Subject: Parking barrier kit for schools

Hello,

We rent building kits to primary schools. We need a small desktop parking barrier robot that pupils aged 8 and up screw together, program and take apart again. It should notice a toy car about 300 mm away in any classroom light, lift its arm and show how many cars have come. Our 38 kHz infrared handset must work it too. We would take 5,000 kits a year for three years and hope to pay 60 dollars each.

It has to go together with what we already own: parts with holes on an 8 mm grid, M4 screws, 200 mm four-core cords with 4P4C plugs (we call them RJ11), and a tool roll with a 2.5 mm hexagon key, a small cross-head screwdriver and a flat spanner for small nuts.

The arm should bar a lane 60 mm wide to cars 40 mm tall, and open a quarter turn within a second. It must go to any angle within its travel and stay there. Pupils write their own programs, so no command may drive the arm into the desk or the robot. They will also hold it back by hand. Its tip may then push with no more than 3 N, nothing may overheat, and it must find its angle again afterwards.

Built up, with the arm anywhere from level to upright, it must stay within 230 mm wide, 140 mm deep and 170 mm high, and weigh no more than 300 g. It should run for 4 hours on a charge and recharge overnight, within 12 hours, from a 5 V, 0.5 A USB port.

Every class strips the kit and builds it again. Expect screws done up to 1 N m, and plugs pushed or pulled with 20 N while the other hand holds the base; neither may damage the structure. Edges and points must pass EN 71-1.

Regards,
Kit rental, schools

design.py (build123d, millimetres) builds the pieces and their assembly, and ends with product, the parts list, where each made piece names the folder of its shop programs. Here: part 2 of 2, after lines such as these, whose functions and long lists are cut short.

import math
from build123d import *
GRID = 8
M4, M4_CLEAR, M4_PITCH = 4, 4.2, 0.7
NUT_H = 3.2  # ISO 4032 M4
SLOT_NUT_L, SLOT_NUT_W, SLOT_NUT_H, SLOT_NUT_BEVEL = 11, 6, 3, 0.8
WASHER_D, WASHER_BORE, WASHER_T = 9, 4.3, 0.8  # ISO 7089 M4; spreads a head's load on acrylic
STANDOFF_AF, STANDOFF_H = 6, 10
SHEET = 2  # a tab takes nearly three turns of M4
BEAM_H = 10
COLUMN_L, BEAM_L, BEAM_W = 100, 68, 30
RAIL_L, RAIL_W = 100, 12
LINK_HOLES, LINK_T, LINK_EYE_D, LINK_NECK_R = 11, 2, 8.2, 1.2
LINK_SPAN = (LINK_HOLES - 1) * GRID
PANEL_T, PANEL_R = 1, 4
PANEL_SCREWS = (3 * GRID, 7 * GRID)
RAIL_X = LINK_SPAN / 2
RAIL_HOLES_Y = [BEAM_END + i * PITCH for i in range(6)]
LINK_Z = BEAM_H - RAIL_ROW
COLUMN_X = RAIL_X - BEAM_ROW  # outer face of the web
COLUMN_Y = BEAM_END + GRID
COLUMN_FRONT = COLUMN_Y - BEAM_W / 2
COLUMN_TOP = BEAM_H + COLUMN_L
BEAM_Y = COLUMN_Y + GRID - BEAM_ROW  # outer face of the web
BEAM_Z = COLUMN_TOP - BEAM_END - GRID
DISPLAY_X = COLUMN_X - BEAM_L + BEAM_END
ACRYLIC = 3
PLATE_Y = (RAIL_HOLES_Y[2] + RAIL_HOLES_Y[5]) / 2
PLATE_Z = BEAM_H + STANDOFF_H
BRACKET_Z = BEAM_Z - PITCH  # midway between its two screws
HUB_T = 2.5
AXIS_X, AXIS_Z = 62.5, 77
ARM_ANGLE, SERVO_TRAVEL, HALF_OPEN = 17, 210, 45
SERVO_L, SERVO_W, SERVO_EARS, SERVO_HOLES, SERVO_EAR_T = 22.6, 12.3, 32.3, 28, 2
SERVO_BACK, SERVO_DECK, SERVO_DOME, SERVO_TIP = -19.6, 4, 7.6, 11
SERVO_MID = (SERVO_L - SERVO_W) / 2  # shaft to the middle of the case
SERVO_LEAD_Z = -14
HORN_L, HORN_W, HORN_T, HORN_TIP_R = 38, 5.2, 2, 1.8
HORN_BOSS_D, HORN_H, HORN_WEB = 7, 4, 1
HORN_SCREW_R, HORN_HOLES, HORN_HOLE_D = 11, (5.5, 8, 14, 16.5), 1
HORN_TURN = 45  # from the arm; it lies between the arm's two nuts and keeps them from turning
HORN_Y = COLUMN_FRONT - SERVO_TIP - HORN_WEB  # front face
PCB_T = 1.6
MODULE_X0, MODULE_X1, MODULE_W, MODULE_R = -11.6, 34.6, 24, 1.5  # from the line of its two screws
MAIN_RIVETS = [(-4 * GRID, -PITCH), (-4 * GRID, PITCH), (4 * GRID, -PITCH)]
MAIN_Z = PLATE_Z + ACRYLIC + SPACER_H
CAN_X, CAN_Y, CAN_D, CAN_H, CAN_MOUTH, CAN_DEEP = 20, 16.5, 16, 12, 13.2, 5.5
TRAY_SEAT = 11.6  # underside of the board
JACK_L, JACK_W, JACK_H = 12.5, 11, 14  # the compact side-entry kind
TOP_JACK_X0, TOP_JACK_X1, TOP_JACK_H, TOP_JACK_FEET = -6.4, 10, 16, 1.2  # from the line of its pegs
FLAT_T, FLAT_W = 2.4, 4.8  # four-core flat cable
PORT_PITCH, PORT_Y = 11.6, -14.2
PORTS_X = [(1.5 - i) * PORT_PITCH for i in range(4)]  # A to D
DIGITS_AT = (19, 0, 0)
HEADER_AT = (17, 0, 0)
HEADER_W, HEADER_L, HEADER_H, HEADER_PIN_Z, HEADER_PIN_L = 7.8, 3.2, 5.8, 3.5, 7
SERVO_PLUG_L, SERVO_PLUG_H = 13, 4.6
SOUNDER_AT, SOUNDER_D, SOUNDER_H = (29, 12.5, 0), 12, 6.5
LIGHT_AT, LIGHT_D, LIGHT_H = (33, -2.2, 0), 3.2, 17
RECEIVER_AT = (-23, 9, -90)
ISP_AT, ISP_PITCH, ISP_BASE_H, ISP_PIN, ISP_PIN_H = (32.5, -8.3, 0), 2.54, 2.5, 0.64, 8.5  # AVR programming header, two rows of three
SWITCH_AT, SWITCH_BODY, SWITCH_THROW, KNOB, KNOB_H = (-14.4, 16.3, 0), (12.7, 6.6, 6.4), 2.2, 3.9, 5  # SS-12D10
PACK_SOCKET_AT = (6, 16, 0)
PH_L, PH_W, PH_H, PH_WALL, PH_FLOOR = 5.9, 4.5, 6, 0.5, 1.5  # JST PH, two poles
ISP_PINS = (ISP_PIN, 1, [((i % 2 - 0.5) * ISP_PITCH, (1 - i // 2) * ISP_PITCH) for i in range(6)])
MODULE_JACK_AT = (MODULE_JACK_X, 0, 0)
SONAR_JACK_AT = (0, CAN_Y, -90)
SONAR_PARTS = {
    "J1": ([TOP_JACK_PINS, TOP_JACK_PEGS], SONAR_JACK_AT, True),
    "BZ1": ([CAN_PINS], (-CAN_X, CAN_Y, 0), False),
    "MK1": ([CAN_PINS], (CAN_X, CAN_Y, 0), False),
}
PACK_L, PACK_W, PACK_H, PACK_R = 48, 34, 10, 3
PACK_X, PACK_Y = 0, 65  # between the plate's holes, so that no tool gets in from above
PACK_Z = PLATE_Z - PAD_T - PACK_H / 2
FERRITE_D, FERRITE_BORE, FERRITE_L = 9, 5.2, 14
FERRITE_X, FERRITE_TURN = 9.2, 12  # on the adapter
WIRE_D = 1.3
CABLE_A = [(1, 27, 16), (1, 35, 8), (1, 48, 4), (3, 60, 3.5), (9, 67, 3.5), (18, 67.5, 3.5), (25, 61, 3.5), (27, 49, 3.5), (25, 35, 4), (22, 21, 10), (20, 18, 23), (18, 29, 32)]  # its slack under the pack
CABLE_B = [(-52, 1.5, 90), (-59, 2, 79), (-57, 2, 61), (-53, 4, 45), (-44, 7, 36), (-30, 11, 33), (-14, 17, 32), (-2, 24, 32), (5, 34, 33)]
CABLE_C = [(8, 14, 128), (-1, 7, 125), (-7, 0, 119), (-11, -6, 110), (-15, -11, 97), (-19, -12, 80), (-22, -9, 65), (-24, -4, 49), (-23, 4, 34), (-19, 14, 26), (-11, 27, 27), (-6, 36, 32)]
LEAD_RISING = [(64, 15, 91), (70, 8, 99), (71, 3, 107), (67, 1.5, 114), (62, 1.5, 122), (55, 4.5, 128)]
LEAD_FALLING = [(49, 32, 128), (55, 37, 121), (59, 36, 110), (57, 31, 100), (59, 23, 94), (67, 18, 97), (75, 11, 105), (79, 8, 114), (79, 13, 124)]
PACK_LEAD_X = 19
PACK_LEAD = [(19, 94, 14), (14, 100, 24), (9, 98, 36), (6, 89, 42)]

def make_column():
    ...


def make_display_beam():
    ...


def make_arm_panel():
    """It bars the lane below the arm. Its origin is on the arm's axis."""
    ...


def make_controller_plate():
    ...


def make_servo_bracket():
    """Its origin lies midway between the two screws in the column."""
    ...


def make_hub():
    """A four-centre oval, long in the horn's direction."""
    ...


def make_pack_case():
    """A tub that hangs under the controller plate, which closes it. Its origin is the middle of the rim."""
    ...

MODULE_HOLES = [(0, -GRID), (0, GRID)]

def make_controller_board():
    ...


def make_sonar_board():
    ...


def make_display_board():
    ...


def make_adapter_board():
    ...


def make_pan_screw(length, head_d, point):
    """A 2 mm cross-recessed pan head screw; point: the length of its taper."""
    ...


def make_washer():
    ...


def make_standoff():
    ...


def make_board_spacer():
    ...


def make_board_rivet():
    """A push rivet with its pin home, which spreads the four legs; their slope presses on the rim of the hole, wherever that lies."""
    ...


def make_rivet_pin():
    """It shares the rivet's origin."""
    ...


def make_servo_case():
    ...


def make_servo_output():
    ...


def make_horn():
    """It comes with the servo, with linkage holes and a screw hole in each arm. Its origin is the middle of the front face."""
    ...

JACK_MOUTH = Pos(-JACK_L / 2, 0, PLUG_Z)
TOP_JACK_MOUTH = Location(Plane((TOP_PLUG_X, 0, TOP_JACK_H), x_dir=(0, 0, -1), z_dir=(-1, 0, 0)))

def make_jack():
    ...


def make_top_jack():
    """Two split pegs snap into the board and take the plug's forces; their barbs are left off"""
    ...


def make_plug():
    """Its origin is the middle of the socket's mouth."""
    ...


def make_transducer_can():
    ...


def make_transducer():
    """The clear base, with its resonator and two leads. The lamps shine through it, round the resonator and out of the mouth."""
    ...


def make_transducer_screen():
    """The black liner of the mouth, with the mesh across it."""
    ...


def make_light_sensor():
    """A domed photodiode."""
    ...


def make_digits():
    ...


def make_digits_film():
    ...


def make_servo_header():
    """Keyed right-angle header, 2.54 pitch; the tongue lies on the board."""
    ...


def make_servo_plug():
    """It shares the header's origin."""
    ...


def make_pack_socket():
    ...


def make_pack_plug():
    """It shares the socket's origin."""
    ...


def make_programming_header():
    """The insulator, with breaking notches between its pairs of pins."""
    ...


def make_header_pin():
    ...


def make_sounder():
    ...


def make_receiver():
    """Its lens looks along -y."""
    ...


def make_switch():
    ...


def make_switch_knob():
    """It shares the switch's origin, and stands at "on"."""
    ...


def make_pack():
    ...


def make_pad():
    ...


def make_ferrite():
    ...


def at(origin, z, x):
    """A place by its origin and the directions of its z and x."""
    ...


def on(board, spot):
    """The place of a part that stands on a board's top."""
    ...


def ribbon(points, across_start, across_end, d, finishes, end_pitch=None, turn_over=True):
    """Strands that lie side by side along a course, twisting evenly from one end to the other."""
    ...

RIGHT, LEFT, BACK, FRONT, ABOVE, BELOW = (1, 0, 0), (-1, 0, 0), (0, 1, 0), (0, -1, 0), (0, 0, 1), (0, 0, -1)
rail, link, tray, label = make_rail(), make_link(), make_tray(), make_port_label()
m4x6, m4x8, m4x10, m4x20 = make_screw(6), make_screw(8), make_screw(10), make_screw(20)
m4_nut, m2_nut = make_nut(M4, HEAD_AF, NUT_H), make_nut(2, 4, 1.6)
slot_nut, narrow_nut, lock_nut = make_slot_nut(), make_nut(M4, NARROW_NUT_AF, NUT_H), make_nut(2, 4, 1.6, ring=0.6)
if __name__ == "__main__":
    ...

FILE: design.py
    m2x8, m2x10 = make_pan_screw(8, 4, 0.25), make_pan_screw(10, 4, 0.25)
    standoff, washer, jack, plug = make_standoff(), make_washer(), make_jack(), make_plug()
    spacer, rivet, rivet_pin, header_pin = make_board_spacer(), make_board_rivet(), make_rivet_pin(), make_header_pin()
    transducer, can, screen = make_transducer(), make_transducer_can(), make_transducer_screen()

    rails = [at((s * RAIL_X, RAIL_L / 2, BEAM_H), BELOW, BACK) for s in (-1, 1)]
    column = at((COLUMN_X, COLUMN_Y, BEAM_H + COLUMN_L / 2), RIGHT, ABOVE)
    beam = at((COLUMN_X - BEAM_L / 2, BEAM_Y, BEAM_Z), BACK, RIGHT)
    posts = [(s * RAIL_X, y) for s in (-1, 1) for y in (RAIL_HOLES_Y[2], RAIL_HOLES_Y[5])]
    plate = Pos(0, PLATE_Y, PLATE_Z)
    main = Pos(0, PLATE_Y, MAIN_Z)
    sonar = at((0, -LINK_T, LINK_Z), FRONT, RIGHT)
    red = at((DISPLAY_X, BEAM_Y, BEAM_Z), FRONT, RIGHT)
    blue = Pos(RAIL_X, COLUMN_Y, COLUMN_TOP)
    display, adapter = red * Pos(0, 0, TRAY_SEAT), blue * Pos(0, 0, TRAY_SEAT)
    jacks = [on(main, (x, PORT_Y, 90)) for x in PORTS_X] + [on(display, MODULE_JACK_AT), on(adapter, MODULE_JACK_AT)]
    top_jack = sonar * Pos(*SONAR_JACK_AT[:2]) * Rot(0, 0, SONAR_JACK_AT[2]) * Rot(180, 0, 0)
    mouths = [jacks[i] * JACK_MOUTH for i in (0, 1, 2, 4, 5)] + [top_jack * TOP_JACK_MOUTH]
    servo = at((AXIS_X, COLUMN_FRONT, AXIS_Z), FRONT, BELOW)
    ears = [servo * Pos(SERVO_MID + s * SERVO_HOLES / 2, 0) for s in (-1, 1)]
    arm = at((AXIS_X, HORN_Y, AXIS_Z), FRONT, RIGHT) * Rot(0, 0, ARM_ANGLE)
    horn = arm * Rot(0, 0, -HORN_TURN)
    header, pack_socket = on(adapter, HEADER_AT), on(main, PACK_SOCKET_AT)
    ferrite = on(adapter, (FERRITE_X, 0, FERRITE_TURN)) * Pos(0, 0, FERRITE_D / 2) * Rot(90, 0, 0)

    assembly = Compound(children=[
        *[place * rail for place in rails],  # Rail
        *[at((0, y, LINK_Z), FRONT, RIGHT) * link for y in (0, RAIL_L + LINK_T)],  # Cross link
        column * make_column(),  # Column-1
        beam * make_display_beam(),  # Display beam-1
        *[at((s * RAIL_X, -LINK_T, LINK_Z), FRONT, RIGHT) * m4x6 for s in (-1, 1)],  # Link screw
        *[at((s * RAIL_X, RAIL_L + LINK_T, LINK_Z), BACK, RIGHT) * m4x6 for s in (-1, 1)],  # Link screw
        *[at((RAIL_X, y, BEAM_H - SHEET), BELOW, BACK) * m4x6 for y in RAIL_HOLES_Y[:2]],  # Column screw
        *[at((COLUMN_X + SHEET, COLUMN_Y + GRID, BEAM_Z + s * GRID), RIGHT, BACK) * m4x6 for s in (-1, 1)],  # Beam screw
        *[at((*p, BEAM_H), ABOVE, BACK) * standoff for p in posts],  # Standoff
        *[at((*p, BEAM_H - SHEET), BELOW, BACK) * m4x6 for p in posts],  # Standoff screw
        *[Pos(*p, PLATE_Z + ACRYLIC) * washer for p in posts],  # Plate washer
        *[Pos(*p, PLATE_Z + ACRYLIC + WASHER_T) * m4x8 for p in posts],  # Plate screw
        plate * make_controller_plate(),  # Controller plate-1
        *[plate * Pos(*p, ACRYLIC) * spacer for p in MAIN_RIVETS],  # Board spacer
        main * make_controller_board(),  # Controller board-1
        *[on(main, (*p, 0)) * rivet for p in MAIN_RIVETS],  # Board rivet
        *[on(main, (*p, 0)) * rivet_pin for p in MAIN_RIVETS],  # Rivet pin
        *[place * jack for place in jacks],  # Socket
        top_jack * make_top_jack(),  # Sonar socket-1
        *[place * Pos(0, 0, JACK_H) * label for place in jacks],  # Port label
        at((0, TOP_JACK_H / 2 - LINK_T, LINK_Z + CAN_Y - TOP_JACK_X0), ABOVE, BACK) * label,  # Port label-7
        *[place * plug for place in mouths],  # Plug
        on(main, SOUNDER_AT) * make_sounder(),  # Sounder-1
        on(main, RECEIVER_AT) * make_receiver(),  # Infrared receiver-1
        on(main, LIGHT_AT) * make_light_sensor(),  # Light sensor-1
        on(main, ISP_AT) * make_programming_header(),  # Programming header-1
        *[on(main, ISP_AT) * Pos(*p) * header_pin for p in ISP_PINS[2]],  # Header pin
        on(main, SWITCH_AT) * make_switch(),  # Power switch-1
        on(main, SWITCH_AT) * make_switch_knob(),  # Switch knob-1
        pack_socket * make_pack_socket(),  # Pack socket-1
        pack_socket * make_pack_plug(),  # Pack plug-1
        Pos(PACK_X, PACK_Y, PLATE_Z) * make_pad(),  # Pack pad-1
        Pos(PACK_X, PACK_Y, PACK_Z) * make_pack(),  # Battery pack-1
        Pos(PACK_X, PACK_Y, PLATE_Z) * make_pack_case(),  # Pack case-1
        sonar * make_sonar_board(),  # Sonar board-1
        *[on(sonar, SONAR_PARTS[ref][1]) * transducer for ref in ("BZ1", "MK1")],  # Transducer
        *[on(sonar, SONAR_PARTS[ref][1]) * can for ref in ("BZ1", "MK1")],  # Transducer can
        *[on(sonar, SONAR_PARTS[ref][1]) * screen for ref in ("BZ1", "MK1")],  # Transducer screen
        *[on(sonar, (s * GRID, 0, 0)) * m4x8 for s in (-1, 1)],  # Sonar screw
        *[at((s * GRID, 0, LINK_Z), BACK, RIGHT) * m4_nut for s in (-1, 1)],  # Sonar nut
        red * tray,  # Display tray-1
        display * make_display_board(),  # Display board-1
        on(display, DIGITS_AT) * make_digits(),  # Digits-1
        on(display, DIGITS_AT) * make_digits_film(),  # Digits film-1
        *[on(display, (*p, 90)) * m4x20 for p in MODULE_HOLES],  # Display screw
        *[at((DISPLAY_X, BEAM_Y + SHEET, BEAM_Z + s * GRID), BACK, ABOVE) * slot_nut for s in (-1, 1)],  # Display nut
        blue * tray,  # Adapter tray-1
        adapter * make_adapter_board(),  # Adapter board-1
        header * make_servo_header(),  # Servo header-1
        header * make_servo_plug(),  # Servo plug-1
        ferrite * make_ferrite(),  # Ferrite sleeve-1
        *[on(adapter, (*p, 90)) * m4x20 for p in MODULE_HOLES],  # Adapter screw
        at((RAIL_X, COLUMN_FRONT, BRACKET_Z), FRONT, RIGHT) * make_servo_bracket(),  # Servo bracket-1
        *[at((RAIL_X, COLUMN_FRONT - ACRYLIC, BRACKET_Z + s * GRID), FRONT, ABOVE) * washer for s in (-1, 1)],  # Bracket washer
        *[at((RAIL_X, COLUMN_FRONT - ACRYLIC - WASHER_T, BRACKET_Z + s * GRID), FRONT, ABOVE) * m4x10 for s in (-1, 1)],  # Bracket screw
        *[at((RAIL_X, COLUMN_FRONT + SHEET, BRACKET_Z + s * GRID), BACK, RIGHT) * slot_nut for s in (-1, 1)],  # Bracket nut
        servo * make_servo_case(),  # Servo case-1
        *[place * Pos(0, 0, ACRYLIC) * m2x10 for place in ears],  # Servo screw
        *[place * Pos(0, 0, -SERVO_EAR_T) * Rot(180, 0, 90) * m2_nut for place in ears],  # Servo nut
        horn * Pos(0, 0, -SERVO_TIP - HORN_WEB) * make_servo_output(),  # Servo output-1
        horn * make_horn(),  # Horn-1
        horn * make_pan_screw(6, 3.8, 1.6),  # Horn screw-1
        horn * make_hub(),  # Hub-1
        *[horn * Pos(s * HORN_SCREW_R, 0, HUB_T) * m2x8 for s in (-1, 1)],  # Hub screw
        *[horn * Pos(s * HORN_SCREW_R, 0, -HORN_T) * Rot(180, 0, 0) * lock_nut for s in (-1, 1)],  # Hub nut
        arm * Pos(LINK_SPAN / 2 - GRID, 0, HUB_T) * link,  # Barrier arm-1
        arm * Pos(0, 0, HUB_T - PANEL_T) * make_arm_panel(),  # Arm panel-1
        *[arm * Pos(x, 0, HUB_T + LINK_T) * m4x6 for x in PANEL_SCREWS],  # Panel screw
        *[arm * Pos(x, 0, HUB_T - PANEL_T) * Rot(180, 0, 0) * m4_nut for x in PANEL_SCREWS],  # Panel nut
        *[arm * Pos(s * GRID, 0, HUB_T + LINK_T) * m4x8 for s in (-1, 1)],  # Arm screw
        *[arm * Pos(s * GRID, 0) * Rot(0, 0, -HORN_TURN) * Rot(180, 0, 0) * narrow_nut for s in (-1, 1)],  # Arm nut
    ])

    def point(place, *local):
        return (place * Pos(*local)).position

    def way(place, *local):
        return point(place, *local) - place.position

    # Supply rails and cables
    # VBAT  3.7 V, 1.8 A at most: protected pack -> red and black pair -> J5 -> 2 A fuse -> FET, which parts the pack from the load while USB is in -> VSYS.
    # VBUS  5 V, 0.5 A: micro USB with its TVS array -> diode -> VSYS, and -> charger (0.2 A; the microcontroller reads its state) -> fuse -> pack.
    # VSYS  pack or USB -> power switch, the stop that cuts all but charging -> step-up converter.
    # +5V   5 V, 0.9 A from a nearly flat pack: converter -> the controller's chips, and through a fuse of its own (holds 0.75 A, trips at 1.5 A)
    # to pin 4 of each port (pin 1 ground, pin 2 bus). Each module has a FET at its inlet against a crossed cord.
    # Sonar (60 mA, and 20 mA more for its six lamps, to which its chip dims them): port A, cable A. Display (25 mA): port B, cable B.
    # Servo (100 mA, 750 mA stalled; driver and potentiometer in its case): port C, cable C, the adapter's fuse (holds 0.35 A, opens in a lasting stall) and header,
    # then white (pulse, pin 1), red (5 V, pin 2) and black (ground, pin 3).
    def flat_cable(start, course, end):
        points = [point(start, 2, 0, 0), point(start, -3, 0, 0), *course, point(end, -3, 0, 0), point(end, 2, 0, 0)]
        return ribbon(points, way(start, 0, 1, 0), way(end, 0, 1, 0), FLAT_T, ["black rubber"] * 2)

    servo_lead = [
        point(servo, 0.6 - SERVO_W / 2, 0, SERVO_LEAD_Z), point(servo, -2 - SERVO_W / 2, 0, SERVO_LEAD_Z), *LEAD_RISING,
        point(ferrite, 0, 0, FERRITE_L / 2), point(ferrite, 0, 0, -FERRITE_L / 2), *LEAD_FALLING,
        point(header, HEADER_L / 2 + SERVO_PLUG_L + 1, 0, HEADER_PIN_Z), point(header, HEADER_L / 2 + SERVO_PLUG_L - 2, 0, HEADER_PIN_Z),
    ]
    pack_lead = [
        (PACK_LEAD_X, PACK_Y + PACK_W / 2, PACK_Z), (PACK_LEAD_X, PACK_Y + PACK_W / 2 + 6, PACK_Z), *PACK_LEAD,
        point(pack_socket, 0, 0, PH_H + 3), point(pack_socket, 0, 0, PH_H + 1),
    ]
    cables = [
        *flat_cable(mouths[5], CABLE_A, mouths[0]),
        *flat_cable(mouths[3], CABLE_B, mouths[1]),
        *flat_cable(mouths[4], CABLE_C, mouths[2]),
        *ribbon(servo_lead, RIGHT, BACK, WIRE_D, ["white plastic", "#c81e28 plastic", "black rubber"], 2.54),
        *ribbon(pack_lead, RIGHT, RIGHT, WIRE_D, ["#c81e28 plastic", "black rubber"], 2, turn_over=False),
    ]

    ORANGE, TAN, BLACK, WHITE, STEEL = "#d2500f anodised", "#d8b48c plastic", "#1b1c22 plastic", "white plastic", "zinc steel"

    def made(folder, material, finish):
        return {"folder": folder, "material": material, "finish": finish}

    def bought(name, material, finish, grams, **more):
        return {"bought": name, "material": material, "finish": finish, "grams": grams, **more}

    def kit_screw(length):
        thread = {"male": True, "d": M4, "pitch": M4_PITCH, "from": [0, 0, 0], "to": [0, 0, -length]}
        return bought(f"M4x{length} hexagon head screw with 2.5 socket", "bolt steel 23MnB4", STEEL, round(0.75 + 0.08 * length, 1), threads=[thread])

    def tapped(z0, z1):
        return [{"male": False, "d": M4, "pitch": M4_PITCH, "from": [0, 0, z0], "to": [0, 0, z1]}]

    def copies(name, *numbers):
        return [f"{name}-{n}" for n in numbers]

    def put(names, side=None, travel=25):
        return {"put": [names] if isinstance(names, str) else names, **({"from": side, "travel": travel} if side else {})}

    def hooked(board, tray_place):
        """A module's far end goes under the tray's hook; then it is swung down."""
        edge = point(tray_place, MODULE_X1, 0, TRAY_SEAT + PCB_T)
        return {"put": [board], "turn": {"at": edge, "axis": way(tray_place, 0, 1, 0), "angle": 6}, "path": [way(tray_place, -1, 0, 0.1), way(tray_place, 0, 0, 30)]}

    ALUMINIUM, HARD_ALUMINIUM = "aluminium 5052-H32", "aluminium 6061-T6"
    SERVO = "micro servo 9 g, 4.8 to 6 V, 1.5 kgf cm, 210 deg"
    RIVET = "nylon push rivet 4 x 9.5 with pin, grip 6.3 to 7.5"
    TRANSDUCER, SWITCH = "ultrasonic transducer 16 mm, 42 kHz, with clear base for lamps", "slide switch SS-12D10 with detent, one pole, 2 A"
    DIGITS = "LED display 0.36 inch, four digits, common anode"
    ISP = "pin header 2 x 3, 2.54 pitch, upright"
    header_pins = copies("Header pin", *range(1, 7))
    on_main = [*copies("Socket", 1, 2, 3, 4), *header_pins, "Sounder-1", "Infrared receiver-1", "Light sensor-1", "Power switch-1", "Pack socket-1"]
    on_sonar = copies("Transducer", 1, 2)
    sockets = [*copies("Socket", 1, 2, 3, 4, 5, 6), "Sonar socket-1"]

    product = {
        "name": "Desktop parking barrier robot",
        "yearly": 5000,
        "pieces": {
            "Rail": made("rail", ALUMINIUM, ORANGE),
            "Column": made("column", ALUMINIUM, ORANGE),
            "Display beam": made("display_beam", ALUMINIUM, ORANGE),
            "Cross link": made("link", HARD_ALUMINIUM, ORANGE),
            "Barrier arm": made("link", HARD_ALUMINIUM, ORANGE),
            "Arm panel": made("arm_panel", ALUMINIUM, ORANGE),
            # Clear acrylic, tan from the masking paper that stays on it
            "Controller plate": made("controller_plate", "acrylic", TAN),
            "Servo bracket": made("servo_bracket", "acrylic", TAN),
            "Hub": made("hub", "acrylic", TAN),
            "Display tray": made("tray", "ABS", "#e03a4c plastic"),
            "Adapter tray": made("tray", "ABS", "#38bfe8 plastic"),
            "Pack case": made("pack_case", "PC", BLACK),
            "Port label": made("port_label", "PET", "#ee8c34 plastic"),
            "Controller board": made("controller_board", "FR4", BLACK),
            "Sonar board": made("sonar_board", "FR4", BLACK),
            "Display board": made("display_board", "FR4", BLACK),
            "Adapter board": made("adapter_board", "FR4", BLACK),
            **{f"{use} screw": kit_screw(6) for use in ("Link", "Column", "Beam", "Standoff", "Panel")},
            **{f"{use} screw": kit_screw(8) for use in ("Plate", "Sonar", "Arm")},
            "Bracket screw": kit_screw(10),
            **{f"{use} screw": kit_screw(20) for use in ("Display", "Adapter")},
            "Sonar nut": {"bought": "ISO4032 M4"},
            "Panel nut": {"bought": "ISO4032 M4"},
            # Narrow, so that they lie beside the horn
            "Arm nut": bought("narrow hexagon nut M4, 6 across flats", "mild steel S235", STEEL, 0.5, threads=tapped(0, NUT_H)),
            # Oblong, so that column and beam hold them where no spanner has room
            **{f"{use} nut": bought("oblong slot nut M4, 11 x 6 x 3", "mild steel S235", STEEL, 1.2, threads=tapped(0, SLOT_NUT_H)) for use in ("Bracket", "Display")},
            "Servo screw": {"bought": "ISO7045 M2x10", "finish": STEEL},
            "Servo nut": {"bought": "ISO4032 M2"},
            "Hub screw": {"bought": "ISO7045 M2x8", "finish": STEEL},
            "Hub nut": {"bought": "ISO10511 M2"},
            "Horn screw": {"bought": "TAPPING 2x6", "finish": STEEL},
            **{f"{use} washer": bought("washer M4, 9 x 0.8", "mild steel S235", STEEL, 0.3) for use in ("Plate", "Bracket")},
            "Standoff": bought("hexagon standoff M4x10, tapped through", "brass C360", "brass", 1.7, threads=tapped(0, STANDOFF_H)),
            "Board spacer": bought("nylon spacer 4.2 x 7 x 2", "PA6", WHITE, 0.06),
            "Board rivet": bought(RIVET, "PA6", WHITE, 0.1, flexible=True),  # four springy legs
            "Rivet pin": bought(RIVET, "PA6", WHITE, 0.1),
            "Servo case": bought(SERVO, "ABS", BLACK, 8.5),
            "Servo output": bought(SERVO, "acetal (POM)", WHITE, 0.5),
            "Horn": bought("double horn 38 long for 20-tooth micro spline, with M2 screw holes 22 apart", "PA6", WHITE, 0.5),
            "Socket": bought("compact modular socket 4P4C, side entry, 12.5 long, 1.5 A", "PBT-GF30", BLACK, 1.8),
            "Sonar socket": bought("modular socket 4P4C, top entry, with snap-in pegs, 1.5 A", "PBT-GF30", BLACK, 2.5),
            "Plug": bought("modular plug 4P4C", "PC", "clear", 0.7),
            "Servo header": bought("keyed header 2510, three pins, right angle, 3 A", "PA6", WHITE, 0.4),
            "Servo plug": bought("keyed plug 2510, three poles, 3 A", "PA6", WHITE, 0.5),
            "Programming header": bought(ISP, "PBT-GF30", BLACK, 0.15),
            "Header pin": bought(ISP, "brass C260", "nickel", 0.04),
            "Pack socket": bought("JST PH socket, two poles, 2 A", "PA6", WHITE, 0.2),
            "Pack plug": bought("JST PH plug, two poles, 2 A", "PA6", WHITE, 0.2),
            "Transducer": bought(TRANSDUCER, "PC", "clear", 1.1),
            "Transducer can": bought(TRANSDUCER, ALUMINIUM, "aluminium", 0.8),
            "Transducer screen": bought(TRANSDUCER, "PA6", BLACK, 0.4),
            "Light sensor": bought("photodiode 3 mm on a spacer sleeve", "PC", "#d8d8dc plastic", 0.3),
            "Infrared receiver": bought("infrared receiver 38 kHz, 5 V", "PC", BLACK, 0.4),
            "Sounder": bought("piezo sounder 12 mm, 5 V", "PBT-GF30", BLACK, 0.7),
            "Power switch": bought(SWITCH, "steel DC01", STEEL, 1.3),
            "Switch knob": bought(SWITCH, "PA6", BLACK, 0.2),
            "Digits": bought(DIGITS, "PC", WHITE, 3.2),
            "Digits film": bought(DIGITS, "PET", "#26262e plastic", 0.1),
            # The pack's own protection circuit reads its thermistor, so it has only two leads
            "Battery pack": bought("lithium polymer battery 103448, 3.7 V 1800 mAh, with protection circuit and thermistor", "PVC", "#1c48b4 plastic", 35),
            "Pack pad": bought("double-sided PVC foam tape 40 x 20 x 1", "PVC", BLACK, 0.4),
            "Ferrite sleeve": bought("ferrite bead 9 x 14 in shrink sleeve", "PVC", BLACK, 2.6),
        },
        "bodies": {
            "frame": [],
            "knob": ["Switch knob-1"],
            "arm": ["Servo output-1", "Horn-1", "Horn screw-1", "Hub-1", "Barrier arm-1", "Arm panel-1", *[c for name in ("Hub screw", "Hub nut", "Arm screw", "Arm nut", "Panel screw", "Panel nut") for c in copies(name, 1, 2)]],
        },
        "joins": [
            *[[c, "Controller board-1", "solder"] for c in on_main],
            *[[c, "Sonar board-1", "solder"] for c in (*on_sonar, "Sonar socket-1")],
            *[[c, "Display board-1", "solder"] for c in ("Socket-5", "Digits-1")],
            *[[c, "Adapter board-1", "solder"] for c in ("Socket-6", "Servo header-1")],
            *[[f"Port label-{i + 1}", c, "glue"] for i, c in enumerate(sockets)],
            *[[f"Plug-{i + 1}", c, "snap"] for i, c in enumerate(sockets[:3] + sockets[4:])],
            *[[f"Rivet pin-{n}", f"Board rivet-{n}", "press"] for n in (1, 2, 3)],
            *[[c, "Controller plate-1", "snap"] for c in copies("Board rivet", 1, 2, 3)],
            *[[f"Transducer can-{n}", f"{inside}-{n}", "crimp"] for n in (1, 2) for inside in ("Transducer", "Transducer screen")],
            *[[c, "Programming header-1", "press"] for c in header_pins],
            ["Digits film-1", "Digits-1", "glue"],
            # Both plugs hold by their spring contacts and pull out by hand
            ["Servo plug-1", "Servo header-1", "press"],
            ["Pack plug-1", "Pack socket-1", "press"],
            # No tool of the kit opens the case: its flange is bonded to the plate's bare acrylic
            ["Pack case-1", "Controller plate-1", "glue"],
            ["Pack pad-1", "Controller plate-1", "glue"],
            ["Battery pack-1", "Pack pad-1", "glue"],
        ],
        "joints": [
            # The servo's whole travel, of which the program uses 90 degrees; at its centre the arm is half open.
            {"name": "barrier", "type": "hinge", "on": "frame", "moves": "arm", "at": [AXIS_X, COLUMN_FRONT - SERVO_DOME, AXIS_Z], "axis": FRONT,
             "range": [HALF_OPEN - ARM_ANGLE + s * SERVO_TRAVEL / 2 for s in (-1, 1)]},
            {"name": "power", "type": "slide", "on": "frame", "moves": "knob", "at": point(on(main, SWITCH_AT), 0, 0, SWITCH_BODY[2]), "axis": RIGHT,
             "range": [-SWITCH_THROW, 0], "holds_by": ["Power switch-1", "Switch knob-1"]},
        ],
        "stops": [{"joint": "power", "at": end, "between": ["Switch knob-1", "Power switch-1"]} for end in (-SWITCH_THROW, 0)],
        # Peak is the servo's stall torque at the 4.5 V that fuses and cable leave it; rated takes 0.33 A, which the adapter's fuse holds.
        "drives": [{"joint": "barrier", "by": ["Servo case-1", "Servo output-1"], "rated": 0.05, "peak": 0.12, "speed": 600, "brake": False}],
        "tools": [{"on": "Barrier arm-1", "at": point(arm, LINK_SPAN - GRID + LINK_EYE_D / 2, 0, HUB_T + LINK_T / 2), "payload_kg": 0}],  # a barrier carries nothing
        "cables": cables,
        "order": [
            {"group": "controller", "steps": [put("Controller board-1"), put([*on_main, "Programming header-1", "Switch knob-1"], ABOVE), put(copies("Port label", 1, 2, 3, 4), ABOVE)]},
            {"group": "sonar", "steps": [put("Sonar board-1"), put([*on_sonar, *copies("Transducer can", 1, 2), *copies("Transducer screen", 1, 2)], FRONT), put("Sonar socket-1", BACK), put("Port label-7", ABOVE)]},
            {"group": "display", "steps": [put("Display board-1"), put("Socket-5", FRONT), put(["Digits-1", "Digits film-1"], FRONT), put("Port label-5", FRONT)]},
            {"group": "adapter", "steps": [put("Adapter board-1"), put(["Socket-6", "Servo header-1"], ABOVE), put("Port label-6", ABOVE)]},
            {"group": "deck", "steps": [
                put("Controller plate-1"), put(copies("Board spacer", 1, 2, 3), ABOVE), put("@controller", ABOVE),
                put([*copies("Board rivet", 1, 2, 3), *copies("Rivet pin", 1, 2, 3)], ABOVE), put("Pack pad-1", BELOW), put("Battery pack-1", BELOW), put("Pack case-1", BELOW)]},
            {"group": "right side", "steps": [
                put("Rail-2"), put("Column-1", ABOVE), put(copies("Column screw", 1, 2), BELOW), put(copies("Standoff", 3, 4), ABOVE), put(copies("Standoff screw", 3, 4), BELOW)]},
            {"group": "left side", "steps": [put("Rail-1"), put(copies("Standoff", 1, 2), ABOVE), put(copies("Standoff screw", 1, 2), BELOW)]},
            {"group": "front", "steps": [put("Cross link-1"), put("@sonar", FRONT), put(copies("Sonar screw", 1, 2), FRONT), put(copies("Sonar nut", 1, 2), BACK)]},
            {"group": "display module", "steps": [put("Display tray-1"), hooked("@display", red)]},
            {"group": "adapter module", "steps": [put("Adapter tray-1"), hooked("@adapter", blue)]},
            {"group": "barrier", "steps": [
                put("Hub-1"), put("Barrier arm-1", FRONT), put(copies("Arm screw", 1, 2), FRONT), put(copies("Arm nut", 1, 2), BACK),
                put("Arm panel-1", BACK), put(copies("Panel screw", 1, 2), FRONT), put(copies("Panel nut", 1, 2), BACK),
                put("Horn-1", BACK), put(copies("Hub screw", 1, 2), FRONT), put(copies("Hub nut", 1, 2), BACK)]},
            # The kit's flat spanner holds each nut from beyond the ear while the screw is turned.
            {"group": "drive", "steps": [
                put("Servo bracket-1"), put(["Servo case-1", "Servo output-1"], BACK), put(copies("Servo screw", 1, 2), FRONT), put(copies("Servo nut", 1, 2), BACK)]},
            put("@right side"),
            put("Cross link-2", BACK), put("Link screw-4", BACK),
            put("@left side", FRONT), put("Link screw-3", BACK),
            put("@front", FRONT), put(copies("Link screw", 1, 2), FRONT),
            put("@deck", ABOVE, 110), put(copies("Plate washer", 1, 2, 3, 4), ABOVE), put(copies("Plate screw", 1, 2, 3, 4), ABOVE),
            put("Display beam-1", LEFT), put(copies("Beam screw", 1, 2), RIGHT),
            put("@drive", FRONT, 30), put(copies("Bracket washer", 1, 2), FRONT), put(copies("Bracket screw", 1, 2), FRONT), {"put": copies("Bracket nut", 1, 2), "path": [[0, 5, 0], [9, 0, 0], [0, 30, 0]]},
            put("@barrier", FRONT), put("Horn screw-1", FRONT),
            put("@display module", FRONT), put(copies("Display screw", 1, 2), FRONT), put(copies("Display nut", 1, 2), BACK),
            put("@adapter module", ABOVE), put(copies("Adapter screw", 1, 2), ABOVE),
            put(copies("Plug", 1, 2, 3), FRONT, 12), put(copies("Plug", 4, 5), LEFT), put("Plug-6", BACK, 12),
            # The plugs come crimped on their cables, and the ferrite threaded on the servo's lead; only the pack's plug is fitted after its lead has gone through the case's slot
            put("Servo plug-1", RIGHT), put("Ferrite sleeve-1", ABOVE), put("Pack plug-1", ABOVE),
        ],
        "show": [
            {"move": {"barrier": -ARM_ANGLE}, "seconds": 0.8},
            {"light": True, "seconds": 0.8},
            {"move": {"barrier": 90}, "seconds": 1.2},
            {"move": {"barrier": 90}, "seconds": 1.2},
            {"move": {"barrier": -ARM_ANGLE}, "seconds": 1.4},
            {"move": {"barrier": 0}, "seconds": 0.6},
        ],
        "spec": {"grams": 290, "volts": 3.7, "watts": 1.2, "run_hours": 4},
    }
